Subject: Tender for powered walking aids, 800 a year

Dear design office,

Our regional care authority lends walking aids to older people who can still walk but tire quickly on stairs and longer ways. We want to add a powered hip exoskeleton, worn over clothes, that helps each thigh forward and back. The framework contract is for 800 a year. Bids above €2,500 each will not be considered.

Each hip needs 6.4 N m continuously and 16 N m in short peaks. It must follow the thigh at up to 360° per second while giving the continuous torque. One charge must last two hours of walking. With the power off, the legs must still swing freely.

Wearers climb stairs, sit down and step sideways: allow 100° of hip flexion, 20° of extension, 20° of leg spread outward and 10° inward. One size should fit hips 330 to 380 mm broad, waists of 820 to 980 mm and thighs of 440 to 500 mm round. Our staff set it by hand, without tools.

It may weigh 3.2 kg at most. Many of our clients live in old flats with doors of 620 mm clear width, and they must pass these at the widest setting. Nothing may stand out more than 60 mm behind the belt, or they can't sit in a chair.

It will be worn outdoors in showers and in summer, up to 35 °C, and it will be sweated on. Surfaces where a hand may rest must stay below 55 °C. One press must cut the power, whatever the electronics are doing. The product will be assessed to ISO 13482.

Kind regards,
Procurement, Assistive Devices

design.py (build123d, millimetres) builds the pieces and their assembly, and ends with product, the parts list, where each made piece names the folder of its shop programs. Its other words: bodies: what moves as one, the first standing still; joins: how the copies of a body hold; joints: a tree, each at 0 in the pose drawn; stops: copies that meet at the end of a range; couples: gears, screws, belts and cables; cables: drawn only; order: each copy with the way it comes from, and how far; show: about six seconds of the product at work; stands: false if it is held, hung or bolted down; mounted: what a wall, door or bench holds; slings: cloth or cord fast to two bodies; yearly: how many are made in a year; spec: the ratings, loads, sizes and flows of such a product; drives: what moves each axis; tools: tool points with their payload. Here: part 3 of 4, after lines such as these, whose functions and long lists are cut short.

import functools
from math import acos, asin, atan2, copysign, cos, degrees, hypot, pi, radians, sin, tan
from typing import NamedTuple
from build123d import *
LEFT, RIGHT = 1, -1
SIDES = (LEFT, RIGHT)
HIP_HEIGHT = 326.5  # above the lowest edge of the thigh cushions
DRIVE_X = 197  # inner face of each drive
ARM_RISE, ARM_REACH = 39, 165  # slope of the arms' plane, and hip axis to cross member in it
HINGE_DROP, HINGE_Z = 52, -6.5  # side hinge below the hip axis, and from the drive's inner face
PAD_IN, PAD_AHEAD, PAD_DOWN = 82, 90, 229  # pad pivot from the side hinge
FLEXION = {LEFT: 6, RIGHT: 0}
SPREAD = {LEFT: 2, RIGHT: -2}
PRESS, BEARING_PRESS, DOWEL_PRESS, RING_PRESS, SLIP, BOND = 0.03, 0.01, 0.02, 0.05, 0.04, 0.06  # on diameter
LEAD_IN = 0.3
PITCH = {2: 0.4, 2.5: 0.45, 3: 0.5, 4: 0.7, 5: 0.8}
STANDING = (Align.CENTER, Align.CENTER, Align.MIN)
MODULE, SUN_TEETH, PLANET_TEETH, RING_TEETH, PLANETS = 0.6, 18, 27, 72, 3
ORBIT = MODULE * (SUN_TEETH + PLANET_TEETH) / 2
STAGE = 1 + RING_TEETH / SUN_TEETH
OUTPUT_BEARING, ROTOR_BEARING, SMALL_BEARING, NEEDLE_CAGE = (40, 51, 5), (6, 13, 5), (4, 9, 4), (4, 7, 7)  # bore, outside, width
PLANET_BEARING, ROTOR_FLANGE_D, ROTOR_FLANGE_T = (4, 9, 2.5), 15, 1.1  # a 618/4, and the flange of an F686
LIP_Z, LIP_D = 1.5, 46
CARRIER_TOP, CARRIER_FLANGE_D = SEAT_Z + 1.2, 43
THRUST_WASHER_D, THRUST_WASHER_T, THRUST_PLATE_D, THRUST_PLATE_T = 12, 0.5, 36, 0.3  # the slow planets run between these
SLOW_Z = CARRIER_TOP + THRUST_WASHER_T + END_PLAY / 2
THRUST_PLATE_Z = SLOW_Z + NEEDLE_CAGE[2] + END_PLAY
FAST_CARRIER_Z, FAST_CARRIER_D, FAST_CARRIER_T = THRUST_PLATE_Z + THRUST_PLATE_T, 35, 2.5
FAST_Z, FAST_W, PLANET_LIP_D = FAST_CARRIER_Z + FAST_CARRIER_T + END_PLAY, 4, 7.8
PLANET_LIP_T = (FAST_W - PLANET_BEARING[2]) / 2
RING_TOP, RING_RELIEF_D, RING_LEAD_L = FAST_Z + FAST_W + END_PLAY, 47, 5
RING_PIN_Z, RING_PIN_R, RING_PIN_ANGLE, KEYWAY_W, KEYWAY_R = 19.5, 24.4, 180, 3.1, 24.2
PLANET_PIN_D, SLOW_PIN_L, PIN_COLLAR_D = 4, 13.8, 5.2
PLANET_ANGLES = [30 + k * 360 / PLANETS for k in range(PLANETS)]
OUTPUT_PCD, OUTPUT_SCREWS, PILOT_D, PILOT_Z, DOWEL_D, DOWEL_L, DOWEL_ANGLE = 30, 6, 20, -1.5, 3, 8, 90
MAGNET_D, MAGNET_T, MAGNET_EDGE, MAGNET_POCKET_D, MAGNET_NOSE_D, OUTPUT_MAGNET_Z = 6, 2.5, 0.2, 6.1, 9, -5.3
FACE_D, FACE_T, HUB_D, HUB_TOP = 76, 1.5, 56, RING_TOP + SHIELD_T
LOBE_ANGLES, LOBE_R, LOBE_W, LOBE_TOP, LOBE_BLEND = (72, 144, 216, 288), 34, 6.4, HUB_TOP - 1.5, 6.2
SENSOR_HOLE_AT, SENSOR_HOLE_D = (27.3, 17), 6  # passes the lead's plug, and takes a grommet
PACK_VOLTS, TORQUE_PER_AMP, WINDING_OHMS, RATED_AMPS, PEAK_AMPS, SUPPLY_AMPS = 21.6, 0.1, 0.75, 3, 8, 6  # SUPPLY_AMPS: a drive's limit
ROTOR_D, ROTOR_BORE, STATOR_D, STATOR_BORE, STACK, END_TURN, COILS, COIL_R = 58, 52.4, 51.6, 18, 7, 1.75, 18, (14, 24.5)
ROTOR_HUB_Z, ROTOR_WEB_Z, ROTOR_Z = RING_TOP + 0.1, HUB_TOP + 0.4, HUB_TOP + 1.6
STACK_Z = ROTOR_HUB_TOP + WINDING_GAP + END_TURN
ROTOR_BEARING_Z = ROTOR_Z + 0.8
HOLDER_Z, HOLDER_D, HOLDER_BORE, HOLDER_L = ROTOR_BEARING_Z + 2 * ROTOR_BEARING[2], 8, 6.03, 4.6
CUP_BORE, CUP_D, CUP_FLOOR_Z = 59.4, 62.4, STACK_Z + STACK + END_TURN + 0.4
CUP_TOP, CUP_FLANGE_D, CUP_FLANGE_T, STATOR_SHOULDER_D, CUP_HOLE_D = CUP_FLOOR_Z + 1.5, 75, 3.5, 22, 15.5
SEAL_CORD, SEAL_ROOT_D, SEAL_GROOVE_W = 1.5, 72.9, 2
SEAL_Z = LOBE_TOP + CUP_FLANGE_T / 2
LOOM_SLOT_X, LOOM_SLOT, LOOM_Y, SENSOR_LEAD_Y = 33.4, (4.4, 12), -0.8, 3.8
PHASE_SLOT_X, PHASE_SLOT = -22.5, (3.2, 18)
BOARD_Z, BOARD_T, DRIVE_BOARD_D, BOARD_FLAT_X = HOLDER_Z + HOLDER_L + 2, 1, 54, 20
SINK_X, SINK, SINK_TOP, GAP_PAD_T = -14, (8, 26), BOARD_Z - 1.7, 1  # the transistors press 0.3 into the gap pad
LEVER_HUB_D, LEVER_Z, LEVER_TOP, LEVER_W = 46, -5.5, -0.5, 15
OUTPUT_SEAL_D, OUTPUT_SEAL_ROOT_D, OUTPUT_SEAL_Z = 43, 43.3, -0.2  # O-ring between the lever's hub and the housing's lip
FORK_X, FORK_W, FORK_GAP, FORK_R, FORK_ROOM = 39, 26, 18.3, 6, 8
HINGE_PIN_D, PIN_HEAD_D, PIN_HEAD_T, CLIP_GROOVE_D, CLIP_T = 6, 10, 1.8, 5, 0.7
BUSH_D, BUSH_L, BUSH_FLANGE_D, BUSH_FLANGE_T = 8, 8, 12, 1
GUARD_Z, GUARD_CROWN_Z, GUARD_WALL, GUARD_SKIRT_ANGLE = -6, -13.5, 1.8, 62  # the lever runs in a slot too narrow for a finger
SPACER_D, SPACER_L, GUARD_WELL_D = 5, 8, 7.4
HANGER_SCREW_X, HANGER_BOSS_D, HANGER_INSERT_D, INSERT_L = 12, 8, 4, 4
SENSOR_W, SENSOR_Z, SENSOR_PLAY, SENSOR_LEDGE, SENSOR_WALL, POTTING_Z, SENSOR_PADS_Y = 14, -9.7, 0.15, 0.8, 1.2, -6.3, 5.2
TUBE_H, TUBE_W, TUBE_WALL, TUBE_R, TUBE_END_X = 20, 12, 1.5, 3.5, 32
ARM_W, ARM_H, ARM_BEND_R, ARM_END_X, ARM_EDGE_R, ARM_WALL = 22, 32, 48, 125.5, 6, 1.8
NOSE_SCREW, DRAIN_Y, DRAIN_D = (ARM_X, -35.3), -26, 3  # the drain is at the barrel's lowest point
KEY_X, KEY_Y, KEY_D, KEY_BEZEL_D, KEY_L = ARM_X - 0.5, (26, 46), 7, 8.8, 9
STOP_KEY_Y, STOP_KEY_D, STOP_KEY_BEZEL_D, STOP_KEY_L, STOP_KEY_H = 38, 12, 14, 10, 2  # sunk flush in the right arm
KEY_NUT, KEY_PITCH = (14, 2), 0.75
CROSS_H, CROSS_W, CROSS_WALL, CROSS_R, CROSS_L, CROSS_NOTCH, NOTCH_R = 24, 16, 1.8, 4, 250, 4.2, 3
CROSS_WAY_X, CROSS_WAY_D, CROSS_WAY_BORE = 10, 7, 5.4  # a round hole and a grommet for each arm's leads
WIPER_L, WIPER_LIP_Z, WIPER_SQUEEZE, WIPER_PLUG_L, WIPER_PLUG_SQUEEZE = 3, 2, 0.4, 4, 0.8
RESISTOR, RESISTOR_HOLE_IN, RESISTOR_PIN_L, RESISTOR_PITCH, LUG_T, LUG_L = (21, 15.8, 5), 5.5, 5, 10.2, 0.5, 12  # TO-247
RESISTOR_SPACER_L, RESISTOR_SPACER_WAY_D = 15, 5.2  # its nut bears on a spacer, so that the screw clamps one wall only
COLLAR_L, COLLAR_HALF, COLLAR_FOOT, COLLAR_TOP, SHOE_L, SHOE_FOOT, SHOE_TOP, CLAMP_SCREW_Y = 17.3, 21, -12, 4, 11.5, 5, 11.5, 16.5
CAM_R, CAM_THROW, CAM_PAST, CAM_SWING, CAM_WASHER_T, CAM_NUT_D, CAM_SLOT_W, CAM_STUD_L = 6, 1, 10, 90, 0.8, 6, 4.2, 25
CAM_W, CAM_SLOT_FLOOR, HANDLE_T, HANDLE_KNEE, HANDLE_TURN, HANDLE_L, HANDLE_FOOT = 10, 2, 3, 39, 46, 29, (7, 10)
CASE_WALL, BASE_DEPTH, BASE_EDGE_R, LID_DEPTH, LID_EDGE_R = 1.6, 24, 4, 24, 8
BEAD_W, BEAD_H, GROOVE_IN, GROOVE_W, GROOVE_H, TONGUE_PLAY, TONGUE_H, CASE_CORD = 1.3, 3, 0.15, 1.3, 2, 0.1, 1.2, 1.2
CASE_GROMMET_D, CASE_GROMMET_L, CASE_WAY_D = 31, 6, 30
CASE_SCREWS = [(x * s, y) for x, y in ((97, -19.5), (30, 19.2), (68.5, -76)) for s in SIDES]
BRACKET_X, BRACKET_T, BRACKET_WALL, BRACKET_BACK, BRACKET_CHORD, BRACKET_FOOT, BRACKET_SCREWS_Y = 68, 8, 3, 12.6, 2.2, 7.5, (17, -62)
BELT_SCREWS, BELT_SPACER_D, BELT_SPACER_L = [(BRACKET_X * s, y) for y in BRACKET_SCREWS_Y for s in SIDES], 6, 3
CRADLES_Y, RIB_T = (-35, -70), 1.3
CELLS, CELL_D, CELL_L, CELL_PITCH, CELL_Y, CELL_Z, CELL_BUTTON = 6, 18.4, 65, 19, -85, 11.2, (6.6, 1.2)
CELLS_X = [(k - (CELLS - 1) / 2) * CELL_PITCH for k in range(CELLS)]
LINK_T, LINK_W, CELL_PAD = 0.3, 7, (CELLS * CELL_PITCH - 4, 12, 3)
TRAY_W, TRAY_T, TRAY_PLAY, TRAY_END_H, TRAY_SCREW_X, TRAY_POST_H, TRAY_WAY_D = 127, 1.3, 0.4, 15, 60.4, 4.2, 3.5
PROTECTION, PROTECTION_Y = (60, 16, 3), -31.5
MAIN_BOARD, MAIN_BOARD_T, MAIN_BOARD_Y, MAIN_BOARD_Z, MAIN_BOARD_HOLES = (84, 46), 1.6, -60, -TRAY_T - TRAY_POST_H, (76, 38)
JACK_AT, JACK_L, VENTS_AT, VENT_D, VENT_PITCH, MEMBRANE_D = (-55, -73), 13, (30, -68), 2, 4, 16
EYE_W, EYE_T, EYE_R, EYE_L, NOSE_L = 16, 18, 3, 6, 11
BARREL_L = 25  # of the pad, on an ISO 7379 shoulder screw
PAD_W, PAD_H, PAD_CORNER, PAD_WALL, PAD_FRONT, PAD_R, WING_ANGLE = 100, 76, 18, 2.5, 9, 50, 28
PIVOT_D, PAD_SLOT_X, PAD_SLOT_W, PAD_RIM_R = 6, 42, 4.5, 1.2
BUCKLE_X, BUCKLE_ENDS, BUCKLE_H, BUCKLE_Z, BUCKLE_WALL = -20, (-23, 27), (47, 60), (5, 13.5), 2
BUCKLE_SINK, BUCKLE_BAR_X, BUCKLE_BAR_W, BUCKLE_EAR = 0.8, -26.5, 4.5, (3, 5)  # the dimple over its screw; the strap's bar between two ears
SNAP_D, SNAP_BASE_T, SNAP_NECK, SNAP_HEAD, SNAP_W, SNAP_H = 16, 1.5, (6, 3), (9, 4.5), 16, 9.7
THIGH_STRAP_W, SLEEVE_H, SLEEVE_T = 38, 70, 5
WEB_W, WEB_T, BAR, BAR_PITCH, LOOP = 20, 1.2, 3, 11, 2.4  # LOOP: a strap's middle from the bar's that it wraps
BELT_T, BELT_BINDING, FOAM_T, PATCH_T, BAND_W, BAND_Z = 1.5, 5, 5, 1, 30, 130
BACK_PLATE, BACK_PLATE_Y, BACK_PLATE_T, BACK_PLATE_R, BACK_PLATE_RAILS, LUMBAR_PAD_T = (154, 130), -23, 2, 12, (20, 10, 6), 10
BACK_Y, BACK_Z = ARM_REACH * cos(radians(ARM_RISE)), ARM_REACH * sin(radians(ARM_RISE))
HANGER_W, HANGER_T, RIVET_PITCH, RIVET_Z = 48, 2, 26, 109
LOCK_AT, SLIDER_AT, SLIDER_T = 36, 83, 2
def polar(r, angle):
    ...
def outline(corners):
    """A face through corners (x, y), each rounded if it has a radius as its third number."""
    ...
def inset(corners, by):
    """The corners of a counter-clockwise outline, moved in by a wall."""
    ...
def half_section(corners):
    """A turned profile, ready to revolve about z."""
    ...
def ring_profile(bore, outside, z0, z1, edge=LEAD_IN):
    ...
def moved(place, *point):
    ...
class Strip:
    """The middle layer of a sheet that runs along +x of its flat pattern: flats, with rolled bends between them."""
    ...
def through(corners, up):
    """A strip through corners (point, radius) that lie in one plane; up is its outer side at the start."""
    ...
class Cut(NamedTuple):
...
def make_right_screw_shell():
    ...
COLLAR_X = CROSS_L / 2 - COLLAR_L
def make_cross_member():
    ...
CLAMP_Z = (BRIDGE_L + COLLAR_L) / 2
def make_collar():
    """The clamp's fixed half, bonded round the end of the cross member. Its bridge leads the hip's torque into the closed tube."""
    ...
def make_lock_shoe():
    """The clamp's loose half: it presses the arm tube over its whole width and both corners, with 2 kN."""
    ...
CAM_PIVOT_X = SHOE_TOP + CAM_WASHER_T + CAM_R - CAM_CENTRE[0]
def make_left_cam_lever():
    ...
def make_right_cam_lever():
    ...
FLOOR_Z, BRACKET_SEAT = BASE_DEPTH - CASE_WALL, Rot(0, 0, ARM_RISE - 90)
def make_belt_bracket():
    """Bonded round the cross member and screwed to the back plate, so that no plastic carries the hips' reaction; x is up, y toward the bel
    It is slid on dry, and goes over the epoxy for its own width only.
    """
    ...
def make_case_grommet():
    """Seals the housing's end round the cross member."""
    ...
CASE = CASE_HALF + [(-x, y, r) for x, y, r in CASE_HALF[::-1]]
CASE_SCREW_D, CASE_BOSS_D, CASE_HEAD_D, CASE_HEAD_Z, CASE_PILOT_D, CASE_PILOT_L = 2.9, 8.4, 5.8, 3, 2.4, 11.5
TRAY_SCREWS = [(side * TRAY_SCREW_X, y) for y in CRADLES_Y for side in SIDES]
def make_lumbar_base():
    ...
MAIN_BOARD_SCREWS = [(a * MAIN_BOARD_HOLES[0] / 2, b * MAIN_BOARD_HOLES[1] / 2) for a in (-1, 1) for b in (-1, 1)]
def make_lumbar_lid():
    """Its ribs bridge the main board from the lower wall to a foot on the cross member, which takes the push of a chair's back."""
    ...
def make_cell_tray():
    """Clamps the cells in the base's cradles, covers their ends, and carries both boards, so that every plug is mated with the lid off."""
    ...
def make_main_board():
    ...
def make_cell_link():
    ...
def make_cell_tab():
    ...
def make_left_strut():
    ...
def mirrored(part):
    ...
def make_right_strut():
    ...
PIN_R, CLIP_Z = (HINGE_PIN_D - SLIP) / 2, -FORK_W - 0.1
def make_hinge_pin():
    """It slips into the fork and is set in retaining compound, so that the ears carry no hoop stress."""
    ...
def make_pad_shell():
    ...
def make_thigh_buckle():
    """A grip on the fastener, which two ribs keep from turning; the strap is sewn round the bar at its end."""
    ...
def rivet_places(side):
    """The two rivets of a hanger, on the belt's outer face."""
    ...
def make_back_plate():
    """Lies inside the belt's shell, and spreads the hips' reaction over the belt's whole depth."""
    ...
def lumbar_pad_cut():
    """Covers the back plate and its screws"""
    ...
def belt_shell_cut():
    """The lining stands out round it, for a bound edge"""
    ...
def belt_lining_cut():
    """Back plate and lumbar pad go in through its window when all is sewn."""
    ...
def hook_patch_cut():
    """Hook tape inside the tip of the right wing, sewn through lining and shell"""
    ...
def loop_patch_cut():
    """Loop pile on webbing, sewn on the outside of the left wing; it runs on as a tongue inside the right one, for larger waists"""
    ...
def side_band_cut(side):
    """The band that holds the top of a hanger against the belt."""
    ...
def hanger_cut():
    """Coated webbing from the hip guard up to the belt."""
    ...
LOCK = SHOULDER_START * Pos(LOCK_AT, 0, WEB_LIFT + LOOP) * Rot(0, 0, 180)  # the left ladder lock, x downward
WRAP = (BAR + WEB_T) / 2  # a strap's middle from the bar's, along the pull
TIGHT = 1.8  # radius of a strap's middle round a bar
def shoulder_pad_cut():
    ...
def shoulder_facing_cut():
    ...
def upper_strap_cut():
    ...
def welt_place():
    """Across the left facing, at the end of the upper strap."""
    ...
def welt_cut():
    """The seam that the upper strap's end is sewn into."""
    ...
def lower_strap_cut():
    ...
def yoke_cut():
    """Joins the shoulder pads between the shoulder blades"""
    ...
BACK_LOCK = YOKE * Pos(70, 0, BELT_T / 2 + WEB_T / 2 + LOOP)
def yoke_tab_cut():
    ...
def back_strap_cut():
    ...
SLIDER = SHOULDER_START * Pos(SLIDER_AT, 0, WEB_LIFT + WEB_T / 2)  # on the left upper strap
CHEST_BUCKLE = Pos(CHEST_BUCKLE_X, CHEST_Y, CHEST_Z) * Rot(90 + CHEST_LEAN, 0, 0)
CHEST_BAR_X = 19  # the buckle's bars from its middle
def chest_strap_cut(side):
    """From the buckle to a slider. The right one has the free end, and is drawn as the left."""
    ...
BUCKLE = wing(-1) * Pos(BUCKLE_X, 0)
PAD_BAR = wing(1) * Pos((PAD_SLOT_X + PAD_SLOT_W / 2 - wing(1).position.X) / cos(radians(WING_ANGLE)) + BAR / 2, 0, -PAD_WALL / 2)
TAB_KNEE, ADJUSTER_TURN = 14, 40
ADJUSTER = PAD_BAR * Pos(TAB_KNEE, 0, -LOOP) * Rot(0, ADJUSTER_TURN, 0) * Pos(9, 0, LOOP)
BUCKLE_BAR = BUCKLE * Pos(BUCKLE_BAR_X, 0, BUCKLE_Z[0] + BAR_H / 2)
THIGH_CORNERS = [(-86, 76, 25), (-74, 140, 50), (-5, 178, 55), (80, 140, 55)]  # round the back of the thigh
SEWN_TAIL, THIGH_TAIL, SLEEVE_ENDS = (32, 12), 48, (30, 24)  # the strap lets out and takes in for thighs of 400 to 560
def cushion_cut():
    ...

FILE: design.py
@functools.cache
def thigh_strip():
    """From its sewn end round the buckle's bar, the thigh and the adjuster; its free end is laid back along it."""
    thigh, knee = [(Vector(x, y), r) for x, y, r in THIGH_CORNERS], moved(BUCKLE_BAR, -8, 0, LOOP)
    leaves, behind = (thigh[0][0] - knee).normalized(), (thigh[-2][0] - thigh[-1][0]).normalized()
    inward, outward = Vector(leaves.Y, -leaves.X) * (WEB_T + 0.05), Vector(behind.Y, -behind.X) * (WEB_T + 1)
    sewn = [(knee + leaves * run + inward, r) for run, r in zip(SEWN_TAIL, (0, 6))]
    round_buckle = [(moved(BUCKLE_BAR, x, 0, z), r) for x, z, r in ((-6, -LOOP, 4), (WRAP, -LOOP, TIGHT), (WRAP, LOOP, TIGHT))] + [(knee, 6)]
    in_adjuster = [(moved(ADJUSTER, x, 0, z), r)
                   for x, z, r in ((40, -LOOP, 20), (BAR_PITCH - WRAP, -LOOP, TIGHT), (BAR_PITCH - WRAP, LOOP, TIGHT), (42, LOOP, 20))]
    laid_back = thigh[-1][0] + outward + Vector(WEB_T + 1, 0)
    return through(sewn + round_buckle + thigh + in_adjuster + [(laid_back, thigh[-1][1] + 3), (laid_back + behind * THIGH_TAIL, 0)], inward)


def thigh_strap_cut():
    return webbing(thigh_strip(), THIGH_STRAP_W)


def thigh_sleeve_cut():
    """The cushion behind the thigh"""
    lift, strap = -(WEB_T + SLEEVE_T) / 2, thigh_strip()
    strip = Strip(strap.flats[6] * Pos(strap.span(6)[1] - SLEEVE_ENDS[0], 0, lift)).follow(strap, lift, 6, 8)
    return Cut(strip, band(0, strip.span(2)[0] + SLEEVE_ENDS[1], SLEEVE_H, 15), SLEEVE_T)


def thigh_tab_cut():
    """The sewn loop from the pad's slot to the adjuster."""
    corners = [(PAD_BAR, 4, LOOP, 0), (PAD_BAR, -WRAP - 0.7, LOOP, TIGHT), (PAD_BAR, -WRAP - 0.7, -LOOP, TIGHT),
               (PAD_BAR, TAB_KNEE, -LOOP, 4), (ADJUSTER, WRAP, -LOOP, TIGHT), (ADJUSTER, WRAP, LOOP, TIGHT),
               (PAD_BAR, TAB_KNEE + 2 * LOOP * tan(radians(ADJUSTER_TURN / 2)), LOOP, 4 + 2 * LOOP), (PAD_BAR, 4.1, LOOP, 0)]
    return webbing(through([(moved(place, x, 0, z), r) for place, x, z, r in corners], moved(PAD_BAR, 0, 0, 1) - PAD_BAR.position),
                   THIGH_STRAP_W)


def make_belt_shell():
    return draped(belt_shell_cut())


def make_belt_lining():
    return draped(belt_lining_cut())


def make_lumbar_pad():
    return draped(lumbar_pad_cut())


def make_hook_patch():
    return draped(hook_patch_cut())


def make_loop_patch():
    return draped(loop_patch_cut())


def make_left_band():
    return draped(side_band_cut(LEFT))


def make_right_band():
    return mirrored(draped(side_band_cut(RIGHT)))


def make_left_hanger():
    return draped(hanger_cut())


def make_right_hanger():
    return mirrored(draped(hanger_cut()))


def make_left_shoulder_pad():
    return draped(shoulder_pad_cut())


def make_right_shoulder_pad():
    return mirrored(draped(shoulder_pad_cut()))


def make_left_facing():
    return draped(shoulder_facing_cut())


def make_right_facing():
    return mirrored(draped(shoulder_facing_cut()))


def make_shoulder_welt():
    return draped(welt_cut())


def make_left_upper_strap():
    return draped(upper_strap_cut())


def make_right_upper_strap():
    return mirrored(draped(upper_strap_cut()))


def make_left_lower_strap():
    return draped(lower_strap_cut())


def make_right_lower_strap():
    return mirrored(draped(lower_strap_cut()))


def make_left_chest_strap():
    return draped(chest_strap_cut(LEFT))


def make_right_chest_strap():
    return mirrored(draped(chest_strap_cut(RIGHT)))


def make_yoke():
    return draped(yoke_cut())


def make_yoke_tab():
    return draped(yoke_tab_cut())


def make_back_strap():
    return draped(back_strap_cut())


def make_thigh_cushion():
    return draped(cushion_cut())


def make_thigh_strap():
    return draped(thigh_strap_cut())


def make_thigh_sleeve():
    return draped(thigh_sleeve_cut())


def make_thigh_tab():
    return draped(thigh_tab_cut())


# ======== Bought parts ========
HEADS = {  # diameter, height and key of each head
    "ISO4762": {2.5: (4.5, 2.5, 2)}, "ISO7380": {2.5: (4.7, 1.4, 1.5), 3: (5.7, 1.65, 2), 4: (7.6, 2.2, 2.5)},
    "ISO10642": {3: (6.72, 1.86, 2)}, "ISO7045": {2: (4, 1.6, 1.3)}, "TAPPING": {2.2: (4.2, 1.8, 1.3), 2.9: (5.5, 2.4, 1.8)},
}


def turned(corners):
    with BuildPart() as part:
        revolve(half_section(corners))
    return part.part


@functools.cache
def make_screw(standard, d, length):
    across, high, key = HEADS[standard][d]
    head = {"ISO4762": [(d / 2, 0), (across / 2, 0), (across / 2, high, 0.2)], "ISO10642": [(d / 2, -high), (across / 2, 0)]}.get(
        standard, [(d / 2, 0), (across / 2, 0), (across / 2, high * 0.2), (across * 0.4, high * 0.7), (across * 0.22, high)])
    top = head[-1][1]
    with BuildPart() as screw:
        revolve(half_section([(0, -length), (d / 2, -length, d * 0.12), *head, (0, top)]))
        with BuildSketch(Plane.XY.offset(top)):
            RegularPolygon(key / 2, 6, major_radius=False)
        extrude(amount=-high * 0.55, mode=Mode.SUBTRACT)
    return screw.part


def make_dowel(d, length):
    return turned([(0, 0), (d / 2, 0, d / 10), (d / 2, length, d / 10), (0, length)])


def make_magnet():
    return turned([(0, 0), (MAGNET_D / 2, 0, MAGNET_EDGE), (MAGNET_D / 2, MAGNET_T, MAGNET_EDGE), (0, MAGNET_T)])


def make_tube(bore, outside, z0, z1):
    return turned([(bore / 2, z0), (outside / 2, z0), (outside / 2, z1), (bore / 2, z1)])


def make_bearing_ring(size, outer, share=0.32):
    bore, outside, width = size
    track = bore + share * (outside - bore)
    return turned(ring_profile(track + 0.2, outside, 0, width, 0.1) if outer else ring_profile(bore, track, 0, width, 0.1))


def make_needle_cage():
    return make_tube(NEEDLE_CAGE[0] + 0.03, 2 * RACE_R, 0, NEEDLE_CAGE[2])


def make_stator():
    with BuildPart() as stator:
        add(make_tube(STATOR_BORE, STATOR_D, STACK_Z, STACK_Z + STACK))
        with BuildSketch(Plane.XY.offset(STACK_Z - END_TURN)):
            with PolarLocations(sum(COIL_R) / 2, COILS):
                RectangleRounded(COIL_R[1] - COIL_R[0], 4.4, 1.5)
        extrude(amount=STACK + 2 * END_TURN)
    return stator.part


def make_rotor():
    return make_tube(ROTOR_BORE, ROTOR_D, ROTOR_Z - 0.3, STACK_Z + STACK + 0.5)


def make_o_ring(bore):
    with BuildPart() as ring:
        Torus((bore + SEAL_CORD) / 2, SEAL_CORD / 2)
    return ring.part


def make_flanged_ring():
    """The outer ring of an F686; its flange stands on z = 0."""
    with BuildPart() as ring:
        add(make_bearing_ring(ROTOR_BEARING, True, 0.31))
        add(make_tube(ROTOR_BEARING[1] - 1, ROTOR_FLANGE_D, 0, ROTOR_FLANGE_T))
    return ring.part


def make_case_cord(way):
    """The upper (1) or lower (-1) length of sponge cord, from one grommet to the other."""
    corners = [corner for corner in inset(CASE, GROOVE_IN) if corner[1] * way > 0]
    corners = corners if way > 0 else corners[3:] + corners[:3]
    first, last = ((corner[0], way * CASE_WAY_D / 2) for corner in (corners[0], corners[-1]))
    with BuildPart() as cord:
        with BuildLine(Plane.XY.offset(GROOVE_H - CASE_CORD / 2)) as path:
            FilletPolyline(first, *[corner[:2] for corner in corners], last, radius=[corner[2] for corner in corners])
        with BuildSketch(Plane(path.wire() @ 0, z_dir=path.wire() % 0)):
            Circle(CASE_CORD / 2)
        sweep(path=path.wire())
    return cord.part


def make_block(length, width, height):
    with BuildPart() as block:
        Box(length, width, height, align=STANDING)
    return block.part


def make_bush():
    """Flanged plain bearing, PTFE on a steel back."""
    bore, seat = (HINGE_PIN_D + 0.02) / 2, (BUSH_D + PRESS) / 2
    return turned([(bore, BUSH_FLANGE_T - BUSH_L), (seat, BUSH_FLANGE_T - BUSH_L, LEAD_IN), (seat, 0), (BUSH_FLANGE_D / 2, 0),
                   (BUSH_FLANGE_D / 2, BUSH_FLANGE_T), (bore, BUSH_FLANGE_T)])


def make_e_clip():
    with BuildPart() as clip:
        with BuildSketch():
            Circle(11 / 2)
            Circle(CLIP_GROOVE_D / 2, mode=Mode.SUBTRACT)
            Polygon((0, -2.05), (6, -2.8), (6, 2.8), (0, 2.05), align=None, mode=Mode.SUBTRACT)
        extrude(amount=CLIP_T)
    return clip.part


def make_shoulder_screw():
    """ISO 7379; the shoulder bears on z = 0."""
    with BuildPart() as screw:
        revolve(half_section([(0, -9.5), (2.5, -9.5, 0.5), (2.5, 0), ((PIVOT_D - 0.02) / 2, 0), ((PIVOT_D - 0.02) / 2, BARREL_L),
                              (5, BARREL_L), (5, BARREL_L + 4.5, 0.4), (0, BARREL_L + 4.5)]))
        with BuildSketch(Plane.XY.offset(BARREL_L + 4.5)):
            RegularPolygon(1.5, 6, major_radius=False)
        extrude(amount=-2.5, mode=Mode.SUBTRACT)
    return screw.part


def make_barrel_nut():
    """Its thread lies on the x axis."""
    with BuildPart() as nut:
        add(Pos(0, 0, -CAM_W / 2) * make_dowel(CAM_NUT_D - SLIP, CAM_W))
        with Locations(Plane.YZ):
            Hole(4 / 2)
    return nut.part


def make_round_grommet(hole_d, bore, wall, lip):
    """For a hole in a wall that stands on z = 0."""
    r = hole_d / 2
    return turned([(bore / 2, -lip), (r + lip, -lip, 0.3), (r + lip, 0), (r, 0), (r, wall), (r + lip, wall), (r + lip, wall + lip, 0.3),
                   (bore / 2, wall + lip)])


def make_potting():
    with BuildPart() as potting:
        extrude(Pos(0, 0, SENSOR_Z + BOARD_T) * sensor_outline(SENSOR_PLAY), POTTING_Z - SENSOR_Z - BOARD_T)
    return potting.part


def make_brake_resistor():
    """Its back lies on z = 0, and its cropped pins point to -x."""
    length, width, height = RESISTOR
    with BuildPart() as resistor:
        with Locations((RESISTOR_HOLE_IN - length / 2, 0)):
            Box(*RESISTOR, align=STANDING)
        with Locations(*[(RESISTOR_HOLE_IN - length - RESISTOR_PIN_L / 2, way * RESISTOR_PITCH / 2, height / 2) for way in (-1, 1)]):
            Box(RESISTOR_PIN_L, 1.5, 0.6)
        Hole(3.6 / 2)
    return resistor.part


def make_lug_thermistor():
    with BuildPart() as lug:
        with BuildSketch():
            Circle(7 / 2)
            with Locations((-LUG_L / 2, 0)):
                Rectangle(LUG_L, 3)
        extrude(amount=LUG_T)
        with Locations((3 - LUG_L, 0)):
            Box(6, 3, 2.5, align=STANDING)
        Hole(3.2 / 2)
    return lug.part


def make_nut(d, across, height):
    with BuildPart() as nut:
        with BuildSketch():
            RegularPolygon(across / 2, 6, major_radius=False)
            Circle(d / 2, mode=Mode.SUBTRACT)
        extrude(amount=height)
    return nut.part


def make_stop_key():
    """Its flat button lies level with its bezel, which bears on z = 0. Its leads are potted in its foot."""
    r, button = STOP_KEY_D / 2, STOP_KEY_D / 2 - 1
    return turned([(0, -STOP_KEY_L), (r, -STOP_KEY_L), (r, 0), (STOP_KEY_BEZEL_D / 2, 0), (STOP_KEY_BEZEL_D / 2, STOP_KEY_H, 0.5),
                   (button + 0.3, STOP_KEY_H), (button + 0.3, STOP_KEY_H / 2), (button, STOP_KEY_H / 2), (button, STOP_KEY_H, 0.3),
                   (0, STOP_KEY_H)])


def make_key(d, bezel_d, length, high):
    """Sealed, lit push key; its bezel bears on z = 0."""
    return turned([(0, -length), (d / 2, -length), (d / 2, 0), (bezel_d / 2, 0), (bezel_d / 2, 2.4, 0.3), (d / 2 + 0.1, 2.4),
                   (d / 2 + 0.1, high, 0.6), (0, high)])


def make_cell():
    r, shoulder = CELL_BUTTON[0] / 2, CELL_L - CELL_BUTTON[1]
    return turned([(0, 0), (CELL_D / 2, 0, 0.4), (CELL_D / 2, shoulder, 0.4), (r, shoulder), (r, CELL_L), (0, CELL_L)])


def make_jack():
    return turned([(0, -JACK_L), (3.25, -JACK_L), (3.25, -8), (4, -8), (4, 0), (5, 0), (5, 2), (2.8, 2), (2.8, -7), (1, -7), (1, 1),
                   (0, 1)])


def make_jack_cap():
    return turned([(1.2, -3), (2.9, -3, 0.3), (2.9, 2), (6, 2), (6, 3.5, 0.5), (0, 3.5), (0, 1.5), (1.2, 1.5)])


def make_rivet(d, grip):
    crown = [(0.875 * d, 0), (0.75 * d, 0.3 * d), (0.42 * d, 0.53 * d), (0, 0.6 * d)]
    return turned([*[(r, -grip - z) for r, z in crown[::-1]], (d / 2, -grip), (d / 2, 0), *crown])


def make_snap_stud():
    """The half of the latching fastener that stays on the pad: a mushroom on a base."""
    (neck_d, neck_top), (head_d, top) = SNAP_NECK, SNAP_HEAD
    return turned([(1.5, 0), (SNAP_D / 2, 0), (SNAP_D / 2, SNAP_BASE_T), (neck_d / 2, SNAP_BASE_T), (neck_d / 2, neck_top),
                   (head_d / 2, neck_top), (head_d / 2, top, 0.5), (1.5, top)])


def make_snap_socket():
    """Its T-slot opens toward -y: the buckle is slid upward to come off, across the strap's pull."""
    with BuildPart() as socket:
        with BuildSketch(Plane.XY.offset(SNAP_BASE_T)):
            RectangleRounded(SNAP_W, SNAP_W, 2)
        extrude(amount=SNAP_H - SNAP_BASE_T)
        for (d, top), foot in ((SNAP_NECK, 0), (SNAP_HEAD, SNAP_NECK[1])):
            with BuildSketch(Plane.XY.offset(foot)):
                SlotCenterPoint((0, -SNAP_W / 2), (0, 0), d + 0.1)
            extrude(amount=top + 0.1 - foot, mode=Mode.SUBTRACT)
        Hole(3 / 2)
    return socket.part


def make_ladder_lock(width):
    """Its fixed bar lies on the y axis; the strap leaves under the lip, toward +x."""
    inner, low = width / 2 + 0.5, -LOOP - WEB_T / 2
    with BuildPart() as lock:
        with BuildSketch(Plane.XZ):
            add(outline([(-3, low, 2), (27, low, 2), (31, 6.5, 1.5), (20, 6, 10), (-3, 3.4, 2)]))
        extrude(amount=inner + 3, both=True)
        Box(80, 2 * inner, 20, mode=Mode.SUBTRACT)
        with BuildSketch(Plane.XZ):
            with Locations((0, 0), (BAR_PITCH, 0)):
                RectangleRounded(BAR, 2 * LOOP - WEB_T, 1.3)
            add(outline([(21, 3.2, 0.6), (29, 3.8, 0.6), (29.5, 6, 0.6), (21, 5.6, 0.6)]))
        extrude(amount=inner, both=True)
    return lock.part


def make_slider():
    """Sternum-strap slider: it grips the upper strap, and the chest strap is sewn over its plate."""
    with BuildPart() as slider:
        with BuildSketch():
            RectangleRounded(WEB_W + 12, WEB_W + 8, 3)
        extrude(amount=SLIDER_T + 2)
        with Locations((0, 0, SLIDER_T)):
            Box(WEB_W + 5, 2 * WEB_W, 2, align=STANDING, mode=Mode.SUBTRACT)
    return slider.part


def buckle_end(way):
    """The bar and cheeks at one end of the side-release buckle."""
    with BuildPart() as end:
        with Locations((way * (CHEST_BAR_X - 2.5), 0)):
            Box(9, WEB_W + 6, 6)
            Box(9, WEB_W + 1, 6, mode=Mode.SUBTRACT)
        with BuildSketch(Plane.XZ):
            with Locations((way * CHEST_BAR_X, 0)):
                RectangleRounded(BAR, 2 * LOOP - WEB_T, 1.3)
            with Locations((way * (CHEST_BAR_X - 6.5), 0)):
                Rectangle(3, 6)
        extrude(amount=WEB_W / 2 + 3, both=True)
    return end.part


def buckle_window(way):
    """The two windows make a cross of the shut buckle."""
    return outline([(way * 10.8, -6.5, 0.5), (way * 10.8, 6.5, 0.5), (way * 1.2 + 1, 0, 1)])


def make_buckle_socket():
    with BuildPart() as socket:
        add(buckle_end(1))
        extrude(outline([(-6, -13, 1), (-2, -13, 1), (1, -7, 3), (5, -7, 3), (8, -13), (12, -13), (12, 13), (8, 13), (5, 7, 3), (1, 7, 3),
                         (-2, 13, 1), (-6, 13, 1)]), 4, both=True)
        Box(20, 2 * WEB_W, 4.2, mode=Mode.SUBTRACT)
        for way in (-1, 1):
            extrude(outline([(x, way * y) for x, y in ((-6, 11.5), (-3, 11.5), (-3, 12.9), (-6, 12.9))]), 3, both=True)
        for way in (-1, 1):
            extrude(buckle_window(way), 5, both=True, mode=Mode.SUBTRACT)
    return socket.part


def make_buckle_prongs():
    with BuildPart() as prongs:
        add(buckle_end(-1))
        for way in (-1, 1):
            extrude(outline([(x, way * y) for x, y in ((-12, 8.5), (8, 8.5), (6, 11.5), (-2.9, 13), (-2.9, 11.3), (-12, 11.3))]), 2,
                    both=True)
        extrude(outline(band(-12, -6.2, WEB_W)) - buckle_window(-1), 2, both=True)
    return prongs.part


# ======== Where things stand ========
TORSO = Pos(0, 0, HIP_HEIGHT)
CROSS = TORSO * Rot(ARM_RISE, 0, 0) * Pos(0, ARM_REACH, 0)
LUMBAR = TORSO * Pos(0, BACK_Y, BACK_Z) * Rot(90, 0, 0)
OVER = Rot(180, 0, 0)  # turned face down
MAIN = LUMBAR * Pos(0, MAIN_BOARD_Y, MAIN_BOARD_Z) * Rot(0, 180, 0)  # its parts face the lid


def handed(side):
    return Rot(0, 90 - 90 * side, 0)


def arm(side):
    return TORSO * Rot(ARM_RISE, 0, 0) * handed(side)


def in_shell(side, x, y, z):
    """A place in the left arm's shells, or its mirror image in the right ones; its z points up."""
    return arm(side) * Pos(x, y, side * z) * handed(side)


def tube_end(side):
    """The inner face of an arm tube's seal, z outward and y up."""
    return CROSS * Plane((side * (TUBE_END_X - WIPER_L), 0, 0), x_dir=(0, side, 0), z_dir=(side, 0, 0)).location


def drive(side):
    return arm(side) * Plane((DRIVE_X, 0, 0), x_dir=(0, 1, 0), z_dir=(1, 0, 0)).location


def turn(side, stage):
    """Angle of the output (0), the fast carrier (1) or the rotor (2), with all teeth in mesh."""
    return STAGE * (turn(side, stage - 1) + PLANET_ANGLES[0]) if stage else -side * (90 + ARM_RISE + FLEXION[side])


def shaft(side, stage):
    return drive(side) * Rot(0, 0, turn(side, stage))


def planets(side, stage, z):
    return [drive(side) * Pos(*polar(ORBIT, a), z) * Rot(0, 0, a * (1 - RING_TEETH / PLANET_TEETH))
            for a in (turn(side, stage) + b for b in PLANET_ANGLES)]


def hinge(side):
    return TORSO * Rot(-FLEXION[side], 0, 0) * Pos(side * (DRIVE_X + HINGE_Z), 0, -HINGE_DROP)


def strut(side):
    return hinge(side) * Rot(0, -side * SPREAD[side], 0)


def pad(side):
    return strut(side) * Pos(-side * PAD_IN, -PAD_AHEAD, -PAD_DOWN) * handed(side)


def worn(side, place):
    """A place on the left of the harness, or its mirror image on the right."""
    at, x, z = (Vector(side * p.X, p.Y, p.Z) for p in (place.position, moved(place, 1, 0), moved(place, 0, 0, 1)))
    return TORSO * Plane(at, x_dir=x - at, z_dir=z - at).location


def collar(side):
    return CROSS * handed(side) * Plane((COLLAR_X, 0, 0), x_dir=(0, 1, 0), z_dir=(1, 0, 0)).location


def cam(side):
    """The width clamp as seen from its upper screw; the right one is turned over."""
    return collar(side) * Pos(0, side * CLAMP_SCREW_Y, CLAMP_Z)


def on_both(frame, part, *places):
    """Copies of a part in a frame of each side, the left ones first."""
    return [frame(side) * place * part for side in SIDES for place in places or [Pos()]]


def output(side):
    return shaft(side, 0)


def carrier(side):
    return shaft(side, 1)


def rotor(side):
    return shaft(side, 2)


def spots(points, z, face=Pos()):
    return [Pos(x, y, z) * face for x, y in points]

def in_planets(stage, z, part):
    return [place * part for side in SIDES for place in planets(side, stage, z)]


FORWARD = Rot(90, 0, 0)
CELL_PLACES = [LUMBAR * Pos(x, CELL_Y + CELL_L * (k % 2), CELL_Z) * Rot(90 if k % 2 else -90, 0, 0) for k, x in enumerate(CELLS_X)]
LINK_PLACES = [LUMBAR * Pos(x + CELL_PITCH / 2, CELL_Y + CELL_L * (1 - k % 2), CELL_Z) * Rot(90 if k % 2 else -90, 0, 0)
               for k, x in enumerate(CELLS_X[:-1])]
TAB_PLACES = [LUMBAR * Pos(x, CELL_Y, CELL_Z - LINK_W / 2) * FORWARD * Rot(0, 0, 90) for x in (CELLS_X[0], CELLS_X[-1])]
ROTOR_BEARINGS = [Pos(0, 0, ROTOR_BEARING_Z), Pos(0, 0, HOLDER_Z) * OVER]
BRAKE = CROSS * Pos(0, CROSS_W / 2) * Rot(-90, 0, 0)  # the brake resistor's seat
BACK_PLATE_Z = FLOOR_Z + BELT_SPACER_L
GUARD_WASHER_T, HANGER_WASHER_T = 0.5, 0.8
ALONG_X = Rot(0, 90, 0)
STOP_POSTS = {side: POSTS[::2][::side] for side in SIDES}  # extension, flexion

if __name__ == "__main__":
    small_inner, small_outer = make_bearing_ring(SMALL_BEARING, False), make_bearing_ring(SMALL_BEARING, True)
    magnet, lock, cell, cell_link, cell_tab = make_magnet(), make_ladder_lock(WEB_W), make_cell(), make_cell_link(), make_cell_tab()
    stop_sleeve, flexion_sleeve, tube_seal = make_stop_sleeve(), make_flexion_sleeve(), make_tube_seal()
    rivet, slider, bracket, welt = make_rivet(4, BELT_T + HANGER_T), make_slider(), make_belt_bracket(), make_shoulder_welt()
    key, insert, snap_socket = make_key(KEY_D, KEY_BEZEL_D, KEY_L, 4), make_tube(2.5, 3.5, -INSERT_L, 0), make_snap_socket()
    way_grommet = make_round_grommet(CROSS_WAY_D, CROSS_WAY_BORE, CROSS_WALL, 0.7)
    assembly = Compound(children=[
        CROSS * make_cross_member(),  # Cross member-1
        *[LUMBAR * Pos(side * BRACKET_X, 0) * Plane.YZ.location * bracket for side in SIDES],  # Belt bracket
        *[CROSS * Pos(side * BRACKET_X, BRACKET_BACK) * Rot(-90, 0, 0) * make_screw("ISO7380", 3, 8) for side in SIDES],  # Stop screw
        *on_both(collar, make_case_grommet(), Pos(0, 0, -CASE_GROMMET_L)),  # Case grommet
        *on_both(collar, make_collar()),  # Collar
        *on_both(collar, make_lock_shoe()),  # Lock shoe
        *[cam(side) * Pos(SHOE_TOP, -2 * side * CLAMP_SCREW_Y) * ALONG_X * make_screw("ISO7380", 4, 16) for side in SIDES],  # Setting screw
        *on_both(cam, make_dowel(4, CAM_STUD_L), Pos(CAM_PIVOT_X + CAM_SLOT_FLOOR - CAM_STUD_L, 0) * ALONG_X),  # Cam stud
        *on_both(cam, make_tube(4.3, 9, 0, CAM_WASHER_T), Pos(SHOE_TOP, 0) * ALONG_X),  # Cam washer
        *on_both(cam, make_barrel_nut(), Pos(CAM_PIVOT_X, 0)),  # Barrel nut
        cam(LEFT) * Pos(CAM_PIVOT_X, 0) * make_left_cam_lever(),  # Left cam lever-1
        cam(RIGHT) * Pos(CAM_PIVOT_X, 0) * make_right_cam_lever(),  # Right cam lever-1
        *[CROSS * Pos(side * CROSS_WAY_X, 0, -CROSS_H / 2) * way_grommet for side in SIDES],  # Way grommet
        BRAKE * make_brake_resistor(),  # Brake resistor-1
        BRAKE * Pos(0, 0, RESISTOR[2]) * make_lug_thermistor(),  # Brake thermistor-1
        BRAKE * Pos(0, 0, RESISTOR[2] + LUG_T) * make_screw("ISO7380", 3, 25),  # Resistor screw-1
        BRAKE * Pos(0, 0, -CROSS_WALL) * make_tube(3.2, SPACER_D, -RESISTOR_SPACER_L, 0),  # Resistor spacer-1
        BRAKE * Pos(0, 0, -CROSS_WALL - RESISTOR_SPACER_L) * OVER * make_nut(3, 5.5, 2.4),  # Resistor nut-1
        LUMBAR * make_lumbar_base(),  # Lumbar base-1
        LUMBAR * make_case_cord(1),  # Upper cord-1
        LUMBAR * make_case_cord(-1),  # Lower cord-1
        LUMBAR * make_lumbar_lid(),  # Lumbar lid-1
        *[LUMBAR * place * make_screw("TAPPING", CASE_SCREW_D, 13) for place in spots(CASE_SCREWS, -CASE_HEAD_Z, OVER)],  # Case screw
        *[place * cell for place in CELL_PLACES],  # Cell
        *[place * Pos(0, 0, CELL_L - CELL_BUTTON[1]) * make_tube(9, 17.5, 0, 0.3) for place in CELL_PLACES],  # Cell insulator
        *[place * cell_link for place in LINK_PLACES],  # Cell link
        *[place * cell_tab for place in TAB_PLACES],  # Cell tab
        *[LUMBAR * Pos(0, y) * make_block(*CELL_PAD) for y in CRADLES_Y],  # Cell pad
        LUMBAR * make_cell_tray(),  # Cell tray-1
        *[LUMBAR * place * make_screw("TAPPING", CASE_SCREW_D, 9.5) for place in spots(TRAY_SCREWS, -TRAY_T, OVER)],  # Tray screw
        LUMBAR * Pos(0, PROTECTION_Y, -TRAY_T) * OVER * make_block(*PROTECTION),  # Protection board-1
        MAIN * make_main_board(),  # Main board-1
        *[MAIN * place * make_screw("TAPPING", 2.2, 6.5) for place in spots(MAIN_BOARD_SCREWS, MAIN_BOARD_T)],  # Main board screw
        LUMBAR * Pos(*JACK_AT, -LID_DEPTH) * OVER * make_jack(),  # Charge socket-1
        LUMBAR * Pos(*JACK_AT, CASE_WALL - LID_DEPTH) * make_nut(8, 13, 4),  # Socket nut-1
        LUMBAR * Pos(*JACK_AT, -LID_DEPTH) * OVER * make_jack_cap(),  # Socket cap-1
        LUMBAR * Pos(*VENTS_AT, CASE_WALL - LID_DEPTH) * make_tube(0, MEMBRANE_D, 0, 0.3),  # Vent membrane-1
        *[LUMBAR * place * make_tube(4.3, BELT_SPACER_D, 0, BELT_SPACER_L) for place in spots(BELT_SCREWS, FLOOR_Z)],  # Belt spacer
        LUMBAR * Pos(0, 0, BACK_PLATE_Z) * make_back_plate(),  # Back plate-1
        *[LUMBAR * place * make_screw("ISO7380", 4, 10) for place in spots(BELT_SCREWS, BACK_PLATE_Z + BACK_PLATE_T)],  # Belt screw
        LUMBAR * Pos(0, 0, BACK_PLATE_Z + BACK_PLATE_T + LUMBAR_PAD_T / 2) * make_lumbar_pad(),  # Lumbar pad-1
        *on_both(arm, make_arm_tube()),  # Arm tube
        *on_both(arm, make_tube_liner()),  # Tube liner
        *[tube_end(side) * tube_seal for side in SIDES],  # Tube seal
        *on_both(arm, make_screw("ISO7380", 3, 6), *[Pos(at) * Rot(0, -90, 0) for at in ARM_SCREWS]),  # Arm screw
        arm(LEFT) * make_key_shell(),  # Key shell-1
        arm(LEFT) * make_screw_shell(),  # Screw shell-1
        arm(RIGHT) * make_right_key_shell(),  # Right key shell-1
        arm(RIGHT) * make_right_screw_shell(),  # Right screw shell-1
        *[in_shell(side, x, y, foot) * OVER * insert for side in SIDES for x, y, foot, _ in SHELL_FIXINGS],  # Shell insert
        *[in_shell(side, *xy, -SHELL_HEAD_Z) * OVER * make_screw("ISO7380", 2.5, 25) for side in SIDES for xy in SHELL_SCREWS],  # Shell screw
        *[in_shell(side, *NOSE_SCREW, -NOSE_HEAD_Z) * OVER * make_screw("ISO7380", 2.5, 8) for side in SIDES],  # Nose screw
        in_shell(LEFT, *KEY_SEATS[1][0]) * key,  # Upper key-1
        in_shell(LEFT, *KEY_SEATS[0][0]) * key,  # Lower key-1
        in_shell(RIGHT, *STOP_KEY_SEAT[0]) * make_stop_key(),  # Stop key-1
        in_shell(RIGHT, *STOP_KEY_SEAT[0]) * Pos(0, 0, -ARM_WALL) * OVER * Rot(0, 0, 90) * make_nut(STOP_KEY_D, *KEY_NUT),  # Key nut-1
        *on_both(drive, make_gear_housing()),  # Gear housing
        *on_both(drive, make_round_grommet(SENSOR_HOLE_D, 3, FACE_T, 0.9), Pos(SENSOR_HOLE_AT)),  # Encoder grommet
        *on_both(drive, make_bearing_ring(OUTPUT_BEARING, True, 0.48), Pos(0, 0, LIP_Z)),  # Output bearing outer
        *on_both(output, make_bearing_ring(OUTPUT_BEARING, False, 0.48), Pos(0, 0, LIP_Z)),  # Output bearing inner
        *on_both(drive, make_ring_gear()),  # Ring gear
        *on_both(drive, make_dowel(DOWEL_D, 6), Rot(0, 0, RING_PIN_ANGLE) * Pos(RING_PIN_R, 0, RING_PIN_Z) * Rot(0, 90, 0)),  # Ring pin
        *on_both(output, make_output_carrier()),  # Output carrier
        *on_both(output, make_dowel(PLANET_PIN_D, SLOW_PIN_L), *spots(PLANET_PINS, LIP_Z)),  # Slow pin
        *on_both(output, make_tube(PLANET_PIN_D + 0.1, THRUST_WASHER_D, 0, THRUST_WASHER_T), *spots(PLANET_PINS, CARRIER_TOP)),  # Thrust washer
        *in_planets(0, SLOW_Z, make_needle_cage()),  # Needle cage
        *in_planets(0, SLOW_Z, make_slow_planet()),  # Slow planet
        *on_both(output, small_outer, Pos(0, 0, PILOT_BEARING_Z)),  # Pilot bearing outer
        *on_both(carrier, small_inner, Pos(0, 0, PILOT_BEARING_Z)),  # Pilot bearing inner
        *on_both(carrier, make_slow_sun()),  # Slow sun
        *on_both(carrier, make_fast_carrier(), Pos(0, 0, FAST_CARRIER_Z)),  # Fast carrier
        *on_both(carrier, make_thrust_plate(), Pos(0, 0, THRUST_PLATE_Z)),  # Thrust plate
        *on_both(carrier, make_fast_pin(), *spots(PLANET_PINS, FAST_CARRIER_Z)),  # Fast pin
        *in_planets(1, FAST_Z + PLANET_LIP_T, make_bearing_ring(PLANET_BEARING, False)),  # Planet bearing inner
        *in_planets(1, FAST_Z + PLANET_LIP_T, make_bearing_ring(PLANET_BEARING, True)),  # Planet bearing outer
        *in_planets(1, FAST_Z, make_fast_planet()),  # Fast planet
        *on_both(drive, make_grease_shield(), Pos(0, 0, RING_TOP)),  # Grease shield
        *on_both(rotor, make_rotor_shaft()),  # Rotor shaft
        *on_both(rotor, make_rotor_hub()),  # Rotor hub
        *on_both(rotor, make_rotor()),  # Rotor
        *on_both(rotor, make_bearing_ring(ROTOR_BEARING, False, 0.31), *ROTOR_BEARINGS),  # Rotor bearing inner
        *on_both(drive, make_flanged_ring(), *ROTOR_BEARINGS),  # Rotor bearing outer
        *on_both(rotor, make_magnet_holder(), Pos(0, 0, HOLDER_Z)),  # Magnet holder
        *on_both(rotor, magnet, Pos(0, 0, MAGNET_Z)),  # Rotor magnet
        *on_both(drive, make_stator()),  # Stator
        *on_both(drive, make_motor_housing()),  # Motor housing
        *on_both(drive, make_screw("ISO4762", 2.5, 8), *spots(LOBES, LOBE_TOP + CUP_FLANGE_T)),  # Motor screw
        *on_both(drive, make_o_ring(SEAL_ROOT_D - 0.9), Pos(0, 0, SEAL_Z)),  # Cover seal
        *on_both(drive, make_loom_grommet(), Pos(LOOM_SLOT_X, 0, LOBE_TOP)),  # Loom grommet
        *on_both(drive, make_phase_grommet(), Pos(PHASE_SLOT_X, 0, CUP_FLOOR_Z)),  # Phase grommet
        *on_both(drive, make_block(*SINK, GAP_PAD_T), Pos(SINK_X, 0, SINK_TOP)),  # Gap pad
        *on_both(drive, make_drive_board(), Pos(0, 0, BOARD_Z + BOARD_T) * OVER),  # Drive board
        *on_both(drive, make_screw("ISO7045", 2, 4), *spots(BOARD_POSTS, BOARD_Z + BOARD_T)),  # Drive board screw
        *on_both(drive, make_drive_cover()),  # Drive cover
        *on_both(output, magnet, Pos(0, 0, OUTPUT_MAGNET_Z)),  # Output magnet
        *on_both(output, make_dowel(DOWEL_D, DOWEL_L), Pos(*DOWEL_AT, LIP_Z - DOWEL_L / 2)),  # Output dowel
        *on_both(output, make_output_lever()),  # Output lever
        *on_both(output, make_o_ring(OUTPUT_SEAL_D), Pos(0, 0, (OUTPUT_SEAL_Z + LIP_Z) / 2)),  # Output seal
        *on_both(output, make_screw("ISO10642", 3, 12), *spots(OUTPUT_HOLES, LEVER_Z + 0.04, OVER)),  # Output screw
        *on_both(drive, make_tube(3.2, SPACER_D, -SPACER_L, 0), *spots(POSTS, 0)),  # Spacer
        *[drive(side) * Pos(*STOP_POSTS[side][0], GUARD_Z) * stop_sleeve for side in SIDES],  # Stop sleeve
        *[drive(side) * Pos(*STOP_POSTS[side][1], GUARD_Z) * flexion_sleeve for side in SIDES],  # Flexion sleeve
        *on_both(drive, make_hip_guard()),  # Hip guard
        *on_both(drive, make_tube(3, HANGER_INSERT_D, -INSERT_L, 0), *spots(HANGER_SCREWS, GUARD_CROWN_Z, OVER)),  # Hanger insert
        *on_both(drive, make_tube(3.2, 7, 0, GUARD_WASHER_T), *spots(POSTS, -SPACER_L, OVER)),  # Guard washer
        *on_both(drive, make_screw("ISO7380", 3, 14), *spots(POSTS, -SPACER_L - GUARD_WASHER_T, OVER)),  # Guard screw
        *on_both(drive, make_encoder_board(), Pos(0, 0, SENSOR_Z)),  # Encoder board
        *on_both(drive, make_potting()),  # Encoder potting
        *on_both(drive, make_tube(3.2, 9, 0, HANGER_WASHER_T), *spots(HANGER_SCREWS, GUARD_CROWN_Z - HANGER_T, OVER)),  # Hanger washer
        *on_both(drive, make_screw("ISO7380", 3, 6), *spots(HANGER_SCREWS, GUARD_CROWN_Z - HANGER_T - HANGER_WASHER_T, OVER)),  # Hanger screw
        *on_both(hinge, make_hinge_pin(), FORWARD * Pos(0, 0, FORK_W / 2)),  # Hinge pin
        *on_both(hinge, make_e_clip(), FORWARD * Pos(0, 0, FORK_W / 2 + CLIP_Z - CLIP_T - 0.05) * Rot(0, 0, 90)),  # Hinge clip
        strut(LEFT) * make_left_strut(),  # Left strut-1
        strut(RIGHT) * make_right_strut(),  # Right strut-1
        *on_both(strut, make_bush(), *[Rot(a, 0, 0) * Pos(0, 0, EYE_W / 2) for a in (90, -90)]),  # Hinge bush
        *on_both(pad, make_shoulder_screw(), Pos(BARREL_L / 2, 0) * Rot(0, -90, 0)),  # Pad pivot
        *on_both(pad, make_pad_shell()),  # Pad shell
        *on_both(pad, make_snap_stud(), BUCKLE),  # Snap stud
        *on_both(pad, make_screw("ISO10642", 3, 6), BUCKLE * Pos(0, 0, 0.04 - PAD_WALL) * OVER),  # Stud screw
        *[pad(side) * BUCKLE * Rot(0, 0, 90 - 90 * side) * snap_socket for side in SIDES],  # Snap socket
        *on_both(pad, make_thigh_buckle(), BUCKLE),  # Thigh buckle
        *on_both(pad, make_screw("ISO10642", 3, 8), BUCKLE * Pos(0, 0, BUCKLE_Z[1] - BUCKLE_SINK)),  # Buckle screw
        *on_both(pad, make_thigh_cushion()),  # Thigh cushion
        *on_both(pad, make_thigh_strap()),  # Thigh strap
        *on_both(pad, make_thigh_sleeve()),  # Thigh sleeve
        *on_both(pad, make_thigh_tab()),  # Thigh tab
        *on_both(pad, make_ladder_lock(THIGH_STRAP_W), ADJUSTER),  # Thigh adjuster
        TORSO * make_belt_shell(),  # Belt shell-1
        TORSO * make_belt_lining(),  # Belt lining-1
        TORSO * make_hook_patch(),  # Hook patch-1
        TORSO * make_loop_patch(),  # Loop patch-1
        TORSO * make_left_hanger(),  # Left hanger-1
        TORSO * make_right_hanger(),  # Right hanger-1
        *[TORSO * place * Pos(0, 0, HANGER_T) * rivet for side in SIDES for place in rivet_places(side)],  # Hanger rivet
        TORSO * make_left_band(),  # Left band-1
        TORSO * make_right_band(),  # Right band-1
        TORSO * make_left_shoulder_pad(),  # Left shoulder pad-1
        TORSO * make_right_shoulder_pad(),  # Right shoulder pad-1
        TORSO * make_left_facing(),  # Left facing-1
        TORSO * make_right_facing(),  # Right facing-1
        TORSO * make_left_upper_strap(),  # Left upper strap-1
        TORSO * make_right_upper_strap(),  # Right upper strap-1
        *[worn(side, welt_place()) * welt for side in SIDES],  # Shoulder welt
        TORSO * make_left_lower_strap(),  # Left lower strap-1
        TORSO * make_right_lower_strap(),  # Right lower strap-1
        *[place * lock for place in (worn(LEFT, LOCK), worn(RIGHT, LOCK), TORSO * BACK_LOCK)],  # Ladder lock
        *[worn(side, SLIDER) * slider for side in SIDES],  # Slider
        TORSO * make_left_chest_strap(),  # Left chest strap-1
        TORSO * make_right_chest_strap(),  # Right chest strap-1
        TORSO * CHEST_BUCKLE * make_buckle_socket(),  # Buckle socket-1
        TORSO * CHEST_BUCKLE * make_buckle_prongs(),  # Buckle prongs-1
        TORSO * make_yoke(),  # Yoke-1
        TORSO * make_yoke_tab(),  # Yoke tab-1
        TORSO * make_back_strap(),  # Back strap-1
    ])


# ======== The product ========
def made(material, finish, *names, **more):
    return {name: {"folder": name.lower().replace(" ", "_"), "material": material, "finish": finish, **more} for name in names}

def bought(what, *names, **more):
    return {name: {"bought": what, **more} for name in names}


def thread(d, z0, z1, male=False, pitch=0):
    return [{"male": male, "d": d, "pitch": pitch or PITCH[d], "from": [0, 0, z0], "to": [0, 0, z1]}]


def copies(name, side, each=1):
    first = each * (side == RIGHT)
    return [f"{name}-{first + k + 1}" for k in range(each)]


def one(name, side):
    return copies(name, side)[0]


def several(name, count):
    return [f"{name}-{k + 1}" for k in range(count)]


def at(place, *point):
    return [round(v, 3) for v in moved(place, *point or (0, 0, 0))]


def way(place, *direction):
    return [round(v, 5) for v in moved(place, *direction) - place.position]


def put(names, direction=None, travel=0):
    return {"put": [names] if isinstance(names, str) else names, **({"from": direction, "travel": travel} if direction else {})}


def laid(how, *names):
    # Soft pieces have no straight way in: they are bent, laid or sprung into place, and sewn where the joins say so
    return [{"put": [name], "in_place": how} for name in names]


BLACK, GREY, CLOTH = "#1b1c1f plastic", "#33363b plastic", "#121315 fabric"
ANODISED, GEAR_STEEL = "#1b1c1f anodised aluminium", "case-hardening steel 16MnCr5"
HAND = {LEFT: "Left", RIGHT: "Right"}
RATED_TORQUE, PEAK_TORQUE = 6.4, 16  # N m at the hip
# At rated torque the winding takes 6.8 W, and 360 degrees a second need 15.7 + 2.3 V, which the pack gives until it is empty.
MOTOR = (f"frameless outer-rotor brushless motor 58 x 11, 24 V, {TORQUE_PER_AMP} N m/A, {WINDING_OHMS} ohm between phases, "
         f"{RATED_AMPS * TORQUE_PER_AMP:.1f} N m rated, {PEAK_AMPS * TORQUE_PER_AMP:.1f} N m peak, with thermistor")
FASTENER = "magnet-guided latching fastener, 16 mm, 250 N, with brass M3 threads"
ROTOR_BALLS, PLANET_BALLS = "flanged ball bearing F686-2Z, 6 x 13 x 5", "open ball bearing 618/4, 4 x 9 x 2.5"
SEAL_RUBBER = {"finish": "black rubber", "material": "rubber"}
STAINLESS = {"finish": "stainless steel", "material": "stainless steel"}
pieces = {
    **made("aluminium 6061-T6", ANODISED, "Cross member", "Collar", "Lock shoe", "Gear housing", "Back plate"),
    **made("aluminium 6061-T6", "#1b1c1f PTFE-sealed hard anodised aluminium", "Arm tube"),
    **made("aluminium 6061-T6", "aluminium", "Motor housing", "Belt bracket", "Tube liner"),
    **made("aluminium 7075-T6", ANODISED, "Output lever", "Left cam lever", "Right cam lever"),
    **made("PC-ABS", GREY, "Drive cover"),
    **made("aluminium 7075-T6", "aluminium", "Output carrier", "Rotor hub"),
    **made("aluminium A356", "#26282c paint", "Left strut", "Right strut"),  # T6 from the foundry
    **made(GEAR_STEEL, "steel", "Slow planet", "Fast planet", "Slow sun", "Rotor shaft"),
    **made("alloy steel 42CrMo4", "steel", "Ring gear", "Fast carrier", "Fast pin"),
    **made("spring steel", "steel", "Thrust plate"),
    **made("stainless steel 420", "stainless steel", "Hinge pin"),
    **made("stainless steel 304", "stainless steel", "Grease shield"),
    **made("brass C360", "brass", "Magnet holder"),
    **made("steel DC01", "steel", "Cell link", "Cell tab"),
    **made("PC-ABS", BLACK, "Key shell", "Screw shell", "Right key shell", "Right screw shell"),
    **made("PC-ABS V0", GREY, "Lumbar base", "Lumbar lid", "Cell tray"),
    **made("PA6-GF30", BLACK, "Pad shell", "Hip guard"),
    **made("PA6-GF30", GREY, "Thigh buckle"),
    **made("rubber NBR", "black rubber", "Case grommet", "Loom grommet", "Phase grommet", "Tube seal"),
    **made("TPU", "black rubber", "Stop sleeve", "Flexion sleeve"),
    **made("FR4", "green", "Main board", "Drive board", "Encoder board"),
    # Mesh-faced laminate
    **made("foam", CLOTH, "Belt lining", "Lumbar pad", "Thigh cushion", "Thigh sleeve", "Left shoulder pad", "Right shoulder pad"),
    **made("fabric", "#9a9da1 fabric", "Left facing", "Right facing", "Shoulder welt"),
    **made("fabric", "#33363b fabric", "Left hanger", "Right hanger"),
    **made("fabric", CLOTH, "Belt shell", "Hook patch", "Loop patch", "Yoke", "Yoke tab", "Back strap", "Thigh strap", "Thigh tab",
           *[f"{hand} {name}" for name in ("band", "upper strap", "lower strap", "chest strap") for hand in HAND.values()]),
    **bought(MOTOR, "Stator", finish="copper", material="steel", grams=68),
    **bought(MOTOR, "Rotor", finish="blackened steel", material="steel", grams=34),
    **bought("crossed roller bearing CRBT405, 40 x 51 x 5", "Output bearing inner", "Output bearing outer", finish="steel",
             material="steel", grams=13),
    **bought(ROTOR_BALLS, "Rotor bearing inner", finish="steel", material="steel", grams=0.9),
    **bought(ROTOR_BALLS, "Rotor bearing outer", finish="steel", material="steel", grams=2.1),
    **bought("BEARING 684", "Pilot bearing inner", "Pilot bearing outer"),
    **bought(PLANET_BALLS, "Planet bearing inner", finish="steel", material="steel", grams=0.2),
    **bought(PLANET_BALLS, "Planet bearing outer", finish="steel", material="steel", grams=0.5),
    **bought("hardened thrust washer 4 x 12 x 0.5", "Thrust washer", finish="steel", material="bearing steel 100Cr6", grams=0.4),
    **bought("needle roller and cage assembly K4x7x7", "Needle cage", finish="steel", material="steel", grams=0.6),
    **bought("flanged steel-backed PTFE plain bearing 6 x 8 x 8", "Hinge bush", finish="steel", material="steel", grams=1.6),
    **bought("MAGNET 6x2.5", "Rotor magnet", "Output magnet"),  # magnetised across
    **bought("ORING 72x1.5", "Cover seal"), **bought("ORING 43x1.5", "Output seal"),
    **bought("silicone sponge cord 1.2 mm, cut to length", "Upper cord", "Lower cord", finish="grey rubber", material="foam", grams=0.2),
    **bought("self-adhesive foam tape 12 x 3, flame-retardant, cut to length", "Cell pad", finish="black rubber", material="foam", grams=0.5),
    **bought("self-adhesive fish-paper ring for 18650 cells", "Cell insulator", finish="#5d7f6b plastic", material="card", grams=0.06),
    **bought("self-adhesive acoustic vent of water-repellent polyester, 16 mm", "Vent membrane", finish=CLOTH, material="fabric", grams=0.05),
    **bought("rubber dust cap for a 5.5 mm barrel socket", "Socket cap", **SEAL_RUBBER, grams=0.3),
    **bought("thermal gap pad 8 x 26 x 1", "Gap pad", finish="grey rubber", material="silicone", grams=0.5),
    **bought("lithium-ion cell 18650 in a steel can, 3.6 V 3.2 Ah, 15 A", "Cell", finish="#3b6fb0 plastic", material="steel", grams=46),
    **bought("6S lithium protection board 21.6 V 15 A with balancing and thermistor", "Protection board", finish="green", material="FR4",
             grams=7),
    **bought("JACK 5.5x2.1", "Charge socket"),
    **bought("sealed lit push key, 7 mm, 32 V 50 mA, green", "Upper key", finish="#3fd06a plastic", material="PC", grams=1),
    **bought("sealed lit push key, 7 mm, 32 V 50 mA, violet", "Lower key", finish="#2d2a55 plastic", material="PC", grams=1),
